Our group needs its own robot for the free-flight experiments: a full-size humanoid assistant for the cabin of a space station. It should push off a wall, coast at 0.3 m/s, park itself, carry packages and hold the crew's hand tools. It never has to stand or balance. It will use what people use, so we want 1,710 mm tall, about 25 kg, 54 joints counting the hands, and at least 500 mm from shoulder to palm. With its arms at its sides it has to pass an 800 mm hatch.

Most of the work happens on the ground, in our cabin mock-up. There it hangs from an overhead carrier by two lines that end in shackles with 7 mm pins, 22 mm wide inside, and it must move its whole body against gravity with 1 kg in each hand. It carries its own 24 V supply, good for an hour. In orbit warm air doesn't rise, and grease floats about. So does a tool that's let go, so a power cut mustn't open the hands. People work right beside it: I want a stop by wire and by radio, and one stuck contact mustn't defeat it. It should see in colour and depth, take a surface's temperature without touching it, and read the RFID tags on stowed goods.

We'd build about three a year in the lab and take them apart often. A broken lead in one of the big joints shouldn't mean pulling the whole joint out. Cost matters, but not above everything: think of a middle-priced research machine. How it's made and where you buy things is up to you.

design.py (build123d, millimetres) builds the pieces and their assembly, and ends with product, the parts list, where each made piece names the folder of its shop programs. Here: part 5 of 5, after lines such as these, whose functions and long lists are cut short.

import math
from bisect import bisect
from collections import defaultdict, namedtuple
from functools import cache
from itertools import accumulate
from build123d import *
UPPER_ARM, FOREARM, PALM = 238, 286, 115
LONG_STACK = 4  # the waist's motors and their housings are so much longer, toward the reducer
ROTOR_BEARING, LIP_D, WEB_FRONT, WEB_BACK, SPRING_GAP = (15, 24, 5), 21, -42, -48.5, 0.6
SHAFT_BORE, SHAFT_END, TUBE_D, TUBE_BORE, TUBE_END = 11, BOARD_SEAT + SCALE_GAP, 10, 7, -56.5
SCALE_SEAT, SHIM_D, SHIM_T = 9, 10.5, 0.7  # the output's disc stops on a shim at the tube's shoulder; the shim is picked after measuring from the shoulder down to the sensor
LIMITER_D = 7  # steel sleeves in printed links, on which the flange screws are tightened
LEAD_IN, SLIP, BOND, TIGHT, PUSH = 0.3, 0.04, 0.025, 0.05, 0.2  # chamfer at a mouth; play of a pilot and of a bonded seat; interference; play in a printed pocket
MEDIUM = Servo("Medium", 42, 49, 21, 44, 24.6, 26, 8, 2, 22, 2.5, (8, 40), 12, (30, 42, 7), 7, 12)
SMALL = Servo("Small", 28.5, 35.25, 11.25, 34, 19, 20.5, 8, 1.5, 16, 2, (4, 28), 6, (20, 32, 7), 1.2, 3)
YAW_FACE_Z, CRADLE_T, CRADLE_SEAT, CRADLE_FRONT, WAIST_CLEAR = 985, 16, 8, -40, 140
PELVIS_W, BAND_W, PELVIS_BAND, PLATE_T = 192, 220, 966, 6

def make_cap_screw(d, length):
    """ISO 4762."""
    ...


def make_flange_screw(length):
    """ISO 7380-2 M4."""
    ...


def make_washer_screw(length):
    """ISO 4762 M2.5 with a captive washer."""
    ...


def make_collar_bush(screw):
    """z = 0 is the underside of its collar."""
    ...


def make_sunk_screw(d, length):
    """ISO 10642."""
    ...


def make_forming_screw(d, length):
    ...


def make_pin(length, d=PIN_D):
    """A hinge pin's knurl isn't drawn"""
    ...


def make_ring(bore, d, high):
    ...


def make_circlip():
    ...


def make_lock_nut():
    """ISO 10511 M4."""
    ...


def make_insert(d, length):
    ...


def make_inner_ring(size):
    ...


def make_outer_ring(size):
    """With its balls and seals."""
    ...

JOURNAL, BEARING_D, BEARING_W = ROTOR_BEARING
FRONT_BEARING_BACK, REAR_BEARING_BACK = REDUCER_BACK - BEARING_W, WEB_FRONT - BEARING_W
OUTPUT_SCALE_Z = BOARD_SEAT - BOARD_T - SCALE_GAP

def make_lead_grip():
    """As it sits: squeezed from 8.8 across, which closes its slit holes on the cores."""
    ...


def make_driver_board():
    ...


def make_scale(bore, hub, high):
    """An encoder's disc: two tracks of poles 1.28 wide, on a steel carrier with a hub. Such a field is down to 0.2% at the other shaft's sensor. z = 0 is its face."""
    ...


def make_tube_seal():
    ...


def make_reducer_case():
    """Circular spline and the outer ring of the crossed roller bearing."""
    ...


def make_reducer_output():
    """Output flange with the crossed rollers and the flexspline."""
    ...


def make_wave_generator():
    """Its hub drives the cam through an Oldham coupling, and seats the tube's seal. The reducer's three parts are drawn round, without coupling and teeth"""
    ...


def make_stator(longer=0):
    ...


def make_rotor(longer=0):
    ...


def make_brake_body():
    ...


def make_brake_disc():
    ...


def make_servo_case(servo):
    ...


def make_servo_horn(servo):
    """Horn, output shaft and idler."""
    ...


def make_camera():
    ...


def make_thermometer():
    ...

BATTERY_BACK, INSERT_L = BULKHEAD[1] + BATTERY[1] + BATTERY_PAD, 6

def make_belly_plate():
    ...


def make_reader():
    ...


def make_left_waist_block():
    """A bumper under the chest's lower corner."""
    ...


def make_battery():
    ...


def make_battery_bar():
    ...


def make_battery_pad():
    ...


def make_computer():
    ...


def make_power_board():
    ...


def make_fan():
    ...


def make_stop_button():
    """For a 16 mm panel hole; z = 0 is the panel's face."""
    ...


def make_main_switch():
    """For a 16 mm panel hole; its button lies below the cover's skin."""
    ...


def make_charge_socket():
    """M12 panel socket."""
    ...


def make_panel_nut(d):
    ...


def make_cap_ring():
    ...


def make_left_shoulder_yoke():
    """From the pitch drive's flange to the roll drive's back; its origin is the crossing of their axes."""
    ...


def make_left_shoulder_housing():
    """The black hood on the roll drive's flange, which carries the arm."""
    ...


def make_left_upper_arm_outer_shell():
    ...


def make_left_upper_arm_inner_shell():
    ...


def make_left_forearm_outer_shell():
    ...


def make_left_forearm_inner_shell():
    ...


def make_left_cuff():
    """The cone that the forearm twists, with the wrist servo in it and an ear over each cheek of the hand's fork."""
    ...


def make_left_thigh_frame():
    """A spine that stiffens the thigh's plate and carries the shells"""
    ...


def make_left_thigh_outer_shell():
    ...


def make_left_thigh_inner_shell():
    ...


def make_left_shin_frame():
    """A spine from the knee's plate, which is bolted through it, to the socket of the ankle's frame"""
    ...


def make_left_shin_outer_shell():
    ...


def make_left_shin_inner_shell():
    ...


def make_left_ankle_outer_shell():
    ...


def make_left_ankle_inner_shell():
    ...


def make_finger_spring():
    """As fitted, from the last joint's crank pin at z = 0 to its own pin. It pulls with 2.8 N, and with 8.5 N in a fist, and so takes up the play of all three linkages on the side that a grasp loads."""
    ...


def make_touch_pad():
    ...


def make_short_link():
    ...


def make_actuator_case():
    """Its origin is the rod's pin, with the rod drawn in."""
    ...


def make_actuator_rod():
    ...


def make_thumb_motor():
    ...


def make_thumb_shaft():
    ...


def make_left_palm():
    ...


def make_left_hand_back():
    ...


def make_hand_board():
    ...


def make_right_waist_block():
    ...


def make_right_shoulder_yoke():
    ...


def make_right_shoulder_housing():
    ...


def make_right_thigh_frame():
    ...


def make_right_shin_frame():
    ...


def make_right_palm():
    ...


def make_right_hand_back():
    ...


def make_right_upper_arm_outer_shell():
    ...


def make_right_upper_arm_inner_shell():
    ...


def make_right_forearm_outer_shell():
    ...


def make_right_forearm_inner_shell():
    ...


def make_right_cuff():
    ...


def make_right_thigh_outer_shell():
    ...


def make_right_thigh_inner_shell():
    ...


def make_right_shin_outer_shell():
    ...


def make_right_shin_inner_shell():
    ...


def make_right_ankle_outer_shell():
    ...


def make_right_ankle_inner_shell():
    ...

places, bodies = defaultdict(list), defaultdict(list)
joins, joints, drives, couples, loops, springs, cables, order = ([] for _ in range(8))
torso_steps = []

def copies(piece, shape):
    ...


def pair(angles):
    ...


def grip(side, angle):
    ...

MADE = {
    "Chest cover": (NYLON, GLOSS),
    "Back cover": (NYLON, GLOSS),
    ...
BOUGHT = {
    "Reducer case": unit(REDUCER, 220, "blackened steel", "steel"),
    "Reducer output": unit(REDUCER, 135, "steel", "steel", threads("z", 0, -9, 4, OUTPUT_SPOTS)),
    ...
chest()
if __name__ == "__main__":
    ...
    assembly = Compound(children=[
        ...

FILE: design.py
        *copies("Short link", make_short_link()),  # Short link
        *copies("Belly plate", make_belly_plate()),  # Belly plate
        *copies("Battery bar", make_battery_bar()),  # Battery bar
        *copies("Driver board", make_driver_board()),  # Driver board
        *copies("Hand board", make_hand_board()),  # Hand board
        *copies("Power board", make_power_board()),  # Power board
        *copies("Left waist block", make_left_waist_block()),  # Left waist block
        *copies("Right waist block", make_right_waist_block()),  # Right waist block
        *copies("Left shoulder yoke", make_left_shoulder_yoke()),  # Left shoulder yoke
        *copies("Right shoulder yoke", make_right_shoulder_yoke()),  # Right shoulder yoke
        *copies("Left shoulder housing", make_left_shoulder_housing()),  # Left shoulder housing
        *copies("Right shoulder housing", make_right_shoulder_housing()),  # Right shoulder housing
        *copies("Left thigh frame", make_left_thigh_frame()),  # Left thigh frame
        *copies("Right thigh frame", make_right_thigh_frame()),  # Right thigh frame
        *copies("Left shin frame", make_left_shin_frame()),  # Left shin frame
        *copies("Right shin frame", make_right_shin_frame()),  # Right shin frame
        *copies("Left palm", make_left_palm()),  # Left palm
        *copies("Right palm", make_right_palm()),  # Right palm
        *copies("Left hand back", make_left_hand_back()),  # Left hand back
        *copies("Right hand back", make_right_hand_back()),  # Right hand back
        *copies("Left upper arm outer shell", make_left_upper_arm_outer_shell()),  # Left upper arm outer shell
        *copies("Right upper arm outer shell", make_right_upper_arm_outer_shell()),  # Right upper arm outer shell
        *copies("Left upper arm inner shell", make_left_upper_arm_inner_shell()),  # Left upper arm inner shell
        *copies("Right upper arm inner shell", make_right_upper_arm_inner_shell()),  # Right upper arm inner shell
        *copies("Left forearm outer shell", make_left_forearm_outer_shell()),  # Left forearm outer shell
        *copies("Right forearm outer shell", make_right_forearm_outer_shell()),  # Right forearm outer shell
        *copies("Left forearm inner shell", make_left_forearm_inner_shell()),  # Left forearm inner shell
        *copies("Right forearm inner shell", make_right_forearm_inner_shell()),  # Right forearm inner shell
        *copies("Left cuff", make_left_cuff()),  # Left cuff
        *copies("Right cuff", make_right_cuff()),  # Right cuff
        *copies("Left thigh outer shell", make_left_thigh_outer_shell()),  # Left thigh outer shell
        *copies("Right thigh outer shell", make_right_thigh_outer_shell()),  # Right thigh outer shell
        *copies("Left thigh inner shell", make_left_thigh_inner_shell()),  # Left thigh inner shell
        *copies("Right thigh inner shell", make_right_thigh_inner_shell()),  # Right thigh inner shell
        *copies("Left shin outer shell", make_left_shin_outer_shell()),  # Left shin outer shell
        *copies("Right shin outer shell", make_right_shin_outer_shell()),  # Right shin outer shell
        *copies("Left shin inner shell", make_left_shin_inner_shell()),  # Left shin inner shell
        *copies("Right shin inner shell", make_right_shin_inner_shell()),  # Right shin inner shell
        *copies("Left ankle outer shell", make_left_ankle_outer_shell()),  # Left ankle outer shell
        *copies("Right ankle outer shell", make_right_ankle_outer_shell()),  # Right ankle outer shell
        *copies("Left ankle inner shell", make_left_ankle_inner_shell()),  # Left ankle inner shell
        *copies("Right ankle inner shell", make_right_ankle_inner_shell()),  # Right ankle inner shell
        *copies("Reducer case", make_reducer_case()),  # Reducer case
        *copies("Reducer output", make_reducer_output()),  # Reducer output
        *copies("Wave generator", make_wave_generator()),  # Wave generator
        *copies("Stator", make_stator()),  # Stator
        *copies("Rotor", make_rotor()),  # Rotor
        *copies("Long stator", make_stator(LONG_STACK)),  # Long stator
        *copies("Long rotor", make_rotor(LONG_STACK)),  # Long rotor
        *copies("Brake body", make_brake_body()),  # Brake body
        *copies("Brake disc", make_brake_disc()),  # Brake disc
        *copies("Wave spring", make_ring(20, BEARING_D - 0.2, SPRING_GAP)),  # Wave spring
        *copies("Motor encoder ring", make_scale(JOURNAL, JOURNAL + 2.4, REAR_BEARING_BACK - SHAFT_END)),  # Motor encoder ring
        *copies("Output encoder ring", make_scale(SCALE_SEAT + BOND, TUBE_D + 4, OUTPUT_SCALE_Z - TUBE_END)),  # Output encoder ring
        *copies("Encoder shim", make_ring(SCALE_SEAT + 0.1, SHIM_D, SHIM_T)),  # Encoder shim
        *copies("Lead grip", make_lead_grip()),  # Lead grip
        *copies("Cap ring", make_cap_ring()),  # Cap ring
        *copies("Finger spring", make_finger_spring()),  # Finger spring
        *copies("Tube seal", make_tube_seal()),  # Tube seal
        *copies("Circlip", make_circlip()),  # Circlip
        *copies("Sleeve 7x6", make_ring(4.4, LIMITER_D, PLATE_T)),  # Sleeve 7x6
        *copies("Sleeve 7x8", make_ring(4.4, LIMITER_D, CRADLE_SEAT)),  # Sleeve 7x8
        *copies("Collar bush M2.5", make_collar_bush(2.5)),  # Collar bush M2.5
        *copies("Collar bush M2", make_collar_bush(2)),  # Collar bush M2
        *copies("Dowel 3x8", make_pin(8, 3)),  # Dowel 3x8

        *copies("Dowel 4x10", make_pin(10, 4)),  # Dowel 4x10
        *copies("Dowel 4x16", make_pin(16, 4)),  # Dowel 4x16
        *copies("Washer M4", make_ring(4.3, 9, 0.8)),  # Washer M4
        *copies("Rotor bearing inner ring", make_inner_ring(ROTOR_BEARING)),  # Rotor bearing inner ring
        *copies("Rotor bearing outer ring", make_outer_ring(ROTOR_BEARING)),  # Rotor bearing outer ring
        *copies("Medium twist bearing inner ring", make_inner_ring(MEDIUM.bearing)),  # Medium twist bearing inner ring
        *copies("Medium twist bearing outer ring", make_outer_ring(MEDIUM.bearing)),  # Medium twist bearing outer ring
        *copies("Small twist bearing inner ring", make_inner_ring(SMALL.bearing)),  # Small twist bearing inner ring
        *copies("Small twist bearing outer ring", make_outer_ring(SMALL.bearing)),  # Small twist bearing outer ring
        *copies("Medium servo case", make_servo_case(MEDIUM)),  # Medium servo case
        *copies("Medium servo horn", make_servo_horn(MEDIUM)),  # Medium servo horn
        *copies("Small servo case", make_servo_case(SMALL)),  # Small servo case
        *copies("Small servo horn", make_servo_horn(SMALL)),  # Small servo horn
        *copies("Finger actuator case", make_actuator_case()),  # Finger actuator case
        *copies("Finger actuator rod", make_actuator_rod()),  # Finger actuator rod
        *copies("Thumb motor case", make_thumb_motor()),  # Thumb motor case
        *copies("Thumb motor shaft", make_thumb_shaft()),  # Thumb motor shaft
        *copies("Touch pad", make_touch_pad()),  # Touch pad
        *copies("Camera", make_camera()),  # Camera
        *copies("Thermometer", make_thermometer()),  # Thermometer
        *copies("RFID reader", make_reader()),  # RFID reader
        *copies("Computer", make_computer()),  # Computer
        *copies("Battery", make_battery()),  # Battery
        *copies("Fan", make_fan()),  # Fan
        *copies("Stop button", make_stop_button()),  # Stop button
        *copies("Charge socket", make_charge_socket()),  # Charge socket
        *copies("Panel nut M16", make_panel_nut(16)),  # Panel nut M16
        *copies("Panel nut M12", make_panel_nut(12)),  # Panel nut M12
        *copies("Lock nut M4", make_lock_nut()),  # Lock nut M4
        *copies("Main switch", make_main_switch()),  # Main switch
        *copies("Battery pad", make_battery_pad()),  # Battery pad
        *copies("Insert M3", make_insert(3, INSERT_L)),  # Insert M3
        *copies("Dowel 2x10", make_pin(10)),  # Dowel 2x10
        *copies("Pin 2x10", make_pin(10)),  # Pin 2x10
        *copies("Pin 2x16", make_pin(16)),  # Pin 2x16
        *copies("Pin 2x75", make_pin(75)),  # Pin 2x75
        *copies("Screw M2x8", make_cap_screw(2, 8)),  # Screw M2x8
        *copies("Screw M2x12", make_cap_screw(2, 12)),  # Screw M2x12
        *copies("Screw M2x20", make_cap_screw(2, 20)),  # Screw M2x20
        *copies("Screw M2.5x8", make_cap_screw(2.5, 8)),  # Screw M2.5x8
        *copies("Screw M2.5x10", make_cap_screw(2.5, 10)),  # Screw M2.5x10
        *copies("Washer screw M2.5x8", make_washer_screw(8)),  # Washer screw M2.5x8
        *copies("Screw M3x8", make_cap_screw(3, 8)),  # Screw M3x8
        *copies("Screw M3x10", make_cap_screw(3, 10)),  # Screw M3x10
        *copies("Screw M3x12", make_cap_screw(3, 12)),  # Screw M3x12
        *copies("Screw M3x30", make_cap_screw(3, 30)),  # Screw M3x30
        *copies("Screw M3x35", make_cap_screw(3, 35)),  # Screw M3x35
        *copies("Screw M4x10", make_cap_screw(4, 10)),  # Screw M4x10
        *copies("Screw M4x14", make_cap_screw(4, 14)),  # Screw M4x14
        *copies("Screw M4x16", make_cap_screw(4, 16)),  # Screw M4x16
        *copies("Screw M4x45", make_cap_screw(4, 45)),  # Screw M4x45
        *copies("Screw M4x60", make_cap_screw(4, 60)),  # Screw M4x60
        *copies("Flange screw M4x12", make_flange_screw(12)),  # Flange screw M4x12
        *copies("Flange screw M4x16", make_flange_screw(16)),  # Flange screw M4x16
        *copies("Sunk screw M4x16", make_sunk_screw(4, 16)),  # Sunk screw M4x16
        *copies("Sunk screw M4x30", make_sunk_screw(4, 30)),  # Sunk screw M4x30
        *copies("Forming screw 2.2x6.5", make_forming_screw(2.2, 6.5)),  # Forming screw 2.2x6.5
        *copies("Forming screw 2.2x9.5", make_forming_screw(2.2, 9.5)),  # Forming screw 2.2x9.5
        *copies("Forming screw 2.9x9.5", make_forming_screw(2.9, 9.5)),  # Forming screw 2.9x9.5
        *copies("Forming screw 2.9x16", make_forming_screw(2.9, 16)),  # Forming screw 2.9x16
        *copies("Forming screw 2.9x22", make_forming_screw(2.9, 22)),  # Forming screw 2.9x22
    ])

    product = {
        "name": "Free-floating humanoid assistant for a space station",
        "yearly": 3,
        "pieces": {**{name: {"folder": name.lower().replace(" ", "_"), "material": material, "finish": finish} for name, (material, finish) in MADE.items()}, **BOUGHT},
        # Machine screws in metal are set with thread-locking adhesive, which the joins don't list
        "bodies": dict(bodies), "joins": joins, "joints": joints, "loops": loops, "springs": springs, "couples": couples, "drives": drives,
        "tools": [{"on": f"{side} palm-1", "at": tuple((places[f"{side} palm"][0] * Pos(0, 0, -PALM / 2 - 10)).position), "payload_kg": 1} for side in ("Left", "Right")],
        # Supply. Battery, 6 cells, 25.2 V full, 40 A at most -> power board (30 A main fuse). The charge socket joins it behind a 5 A fuse and a diode.
        #   Logic rail, behind a 3 A fuse and the main switch: computer, fan and the stop circuit. The computer feeds camera, thermometer and RFID reader with 5 V, 1.5 A in all.
        #   Drive rail, behind two relays in series; a third feeds the pre-charge resistor past the second, so that no path passes fewer than two contacts.
        #   Each stop button has two contacts, each in series with its like in the other button: one breaks the first relay's coil, the other those of the second and the third.
        #   Either also breaks a latch, which only a reset pulse sets again. The computer reads both lines of contacts, latch and both rails, and drops the relays for the radio stop and its watchdog.
        #   The first and the third relay each lay 1 ohm across the rail when dropped: it takes what the motors feed back, and brakes them, so that a raised limb on the ground sinks at some 13 degrees a second.
        #   Six branches, each with supply and an RS-485 pair: legs 10 A, arms and waist 7.5 A, neck 3 A. The drives share out their branch's current over the bus.
        #   Arm: shoulder pitch -> shoulder roll -> arm twist -> elbow -> forearm twist -> wrist -> hand board.  Leg: hip roll -> hip pitch -> knee -> ankle.
        #   Waist: waist roll -> waist yaw.  Neck: neck yaw -> neck pitch.
        # Each strain-wave drive's board has the bridge for its motor (8 A peak), a sensor for each encoder disc and the brake's switch. The servos have their own.
        # Hand board: 8.5 A socket, 6.3 A fuse, then 12 V, 12 A, on 3 A sockets for five finger actuators and the thumb's swing motor. Each touch pad is read by its finger's actuator.
        #   A finger's motor gives 8.2 W rated and 16.4 W peak, and at 70% takes 1 A and 2 A. The whole hand takes 4.8 A rated and 9.8 A peak, which is 2.6 A and 5.3 A of its branch.
        # Through the strain-wave drives run loose cores of 0.75 mm2, which twist by 115 degrees each way at most. Any other cable is one jacket with all its cores, go and return.
        # The plugs, and the ties that hold the cables to the frames, aren't drawn
        "cables": cables,
        "order": order + torso_steps,
        # In orbit it floats. On the ground it hangs by its lugs from two lines of the cabin's carrier, which are left out
        "stands": False, "mounted": ["Suspension lug-1", "Suspension lug-2"],
        "spec": {"grams": 25000, "size": [None, None, 1710], "volts": 24},
        "show": [
            {"move": {"neck yaw": 45, "neck pitch": 15, **pair({"hip pitch": 30, "knee": 65, "ankle": 10, "hip roll": 7, "shoulder roll": 15})}, "seconds": 1.2},
            {"move": {"neck yaw": 0, **pair({"hip roll": 0, "hip pitch": 15, "knee": 35, "shoulder pitch": 40, "shoulder roll": 25, "elbow": 65, "arm twist": 10, "forearm twist": 30, "wrist": -20, "thumb swing": 80})}, "seconds": 1.4},
            {"move": {**pair({"shoulder roll": 8, "wrist": 10}), **grip("left", 55), **grip("right", 55)}, "seconds": 1},
            {"move": {"waist yaw": -30, "waist roll": 10, "neck yaw": -30, "neck pitch": -10, **pair({"shoulder pitch": 85, "elbow": 20, "hip pitch": 5, "knee": 15, "ankle": -10})}, "seconds": 1.4},
            {"move": {"waist yaw": 0, "waist roll": 0, "neck yaw": 0, "neck pitch": 0, **grip("left", 0), **grip("right", 0),
                      **pair(dict.fromkeys(("shoulder pitch", "shoulder roll", "arm twist", "elbow", "forearm twist", "wrist", "thumb swing", "hip roll", "hip pitch", "knee", "ankle"), 0))}, "seconds": 1.5}],
    }
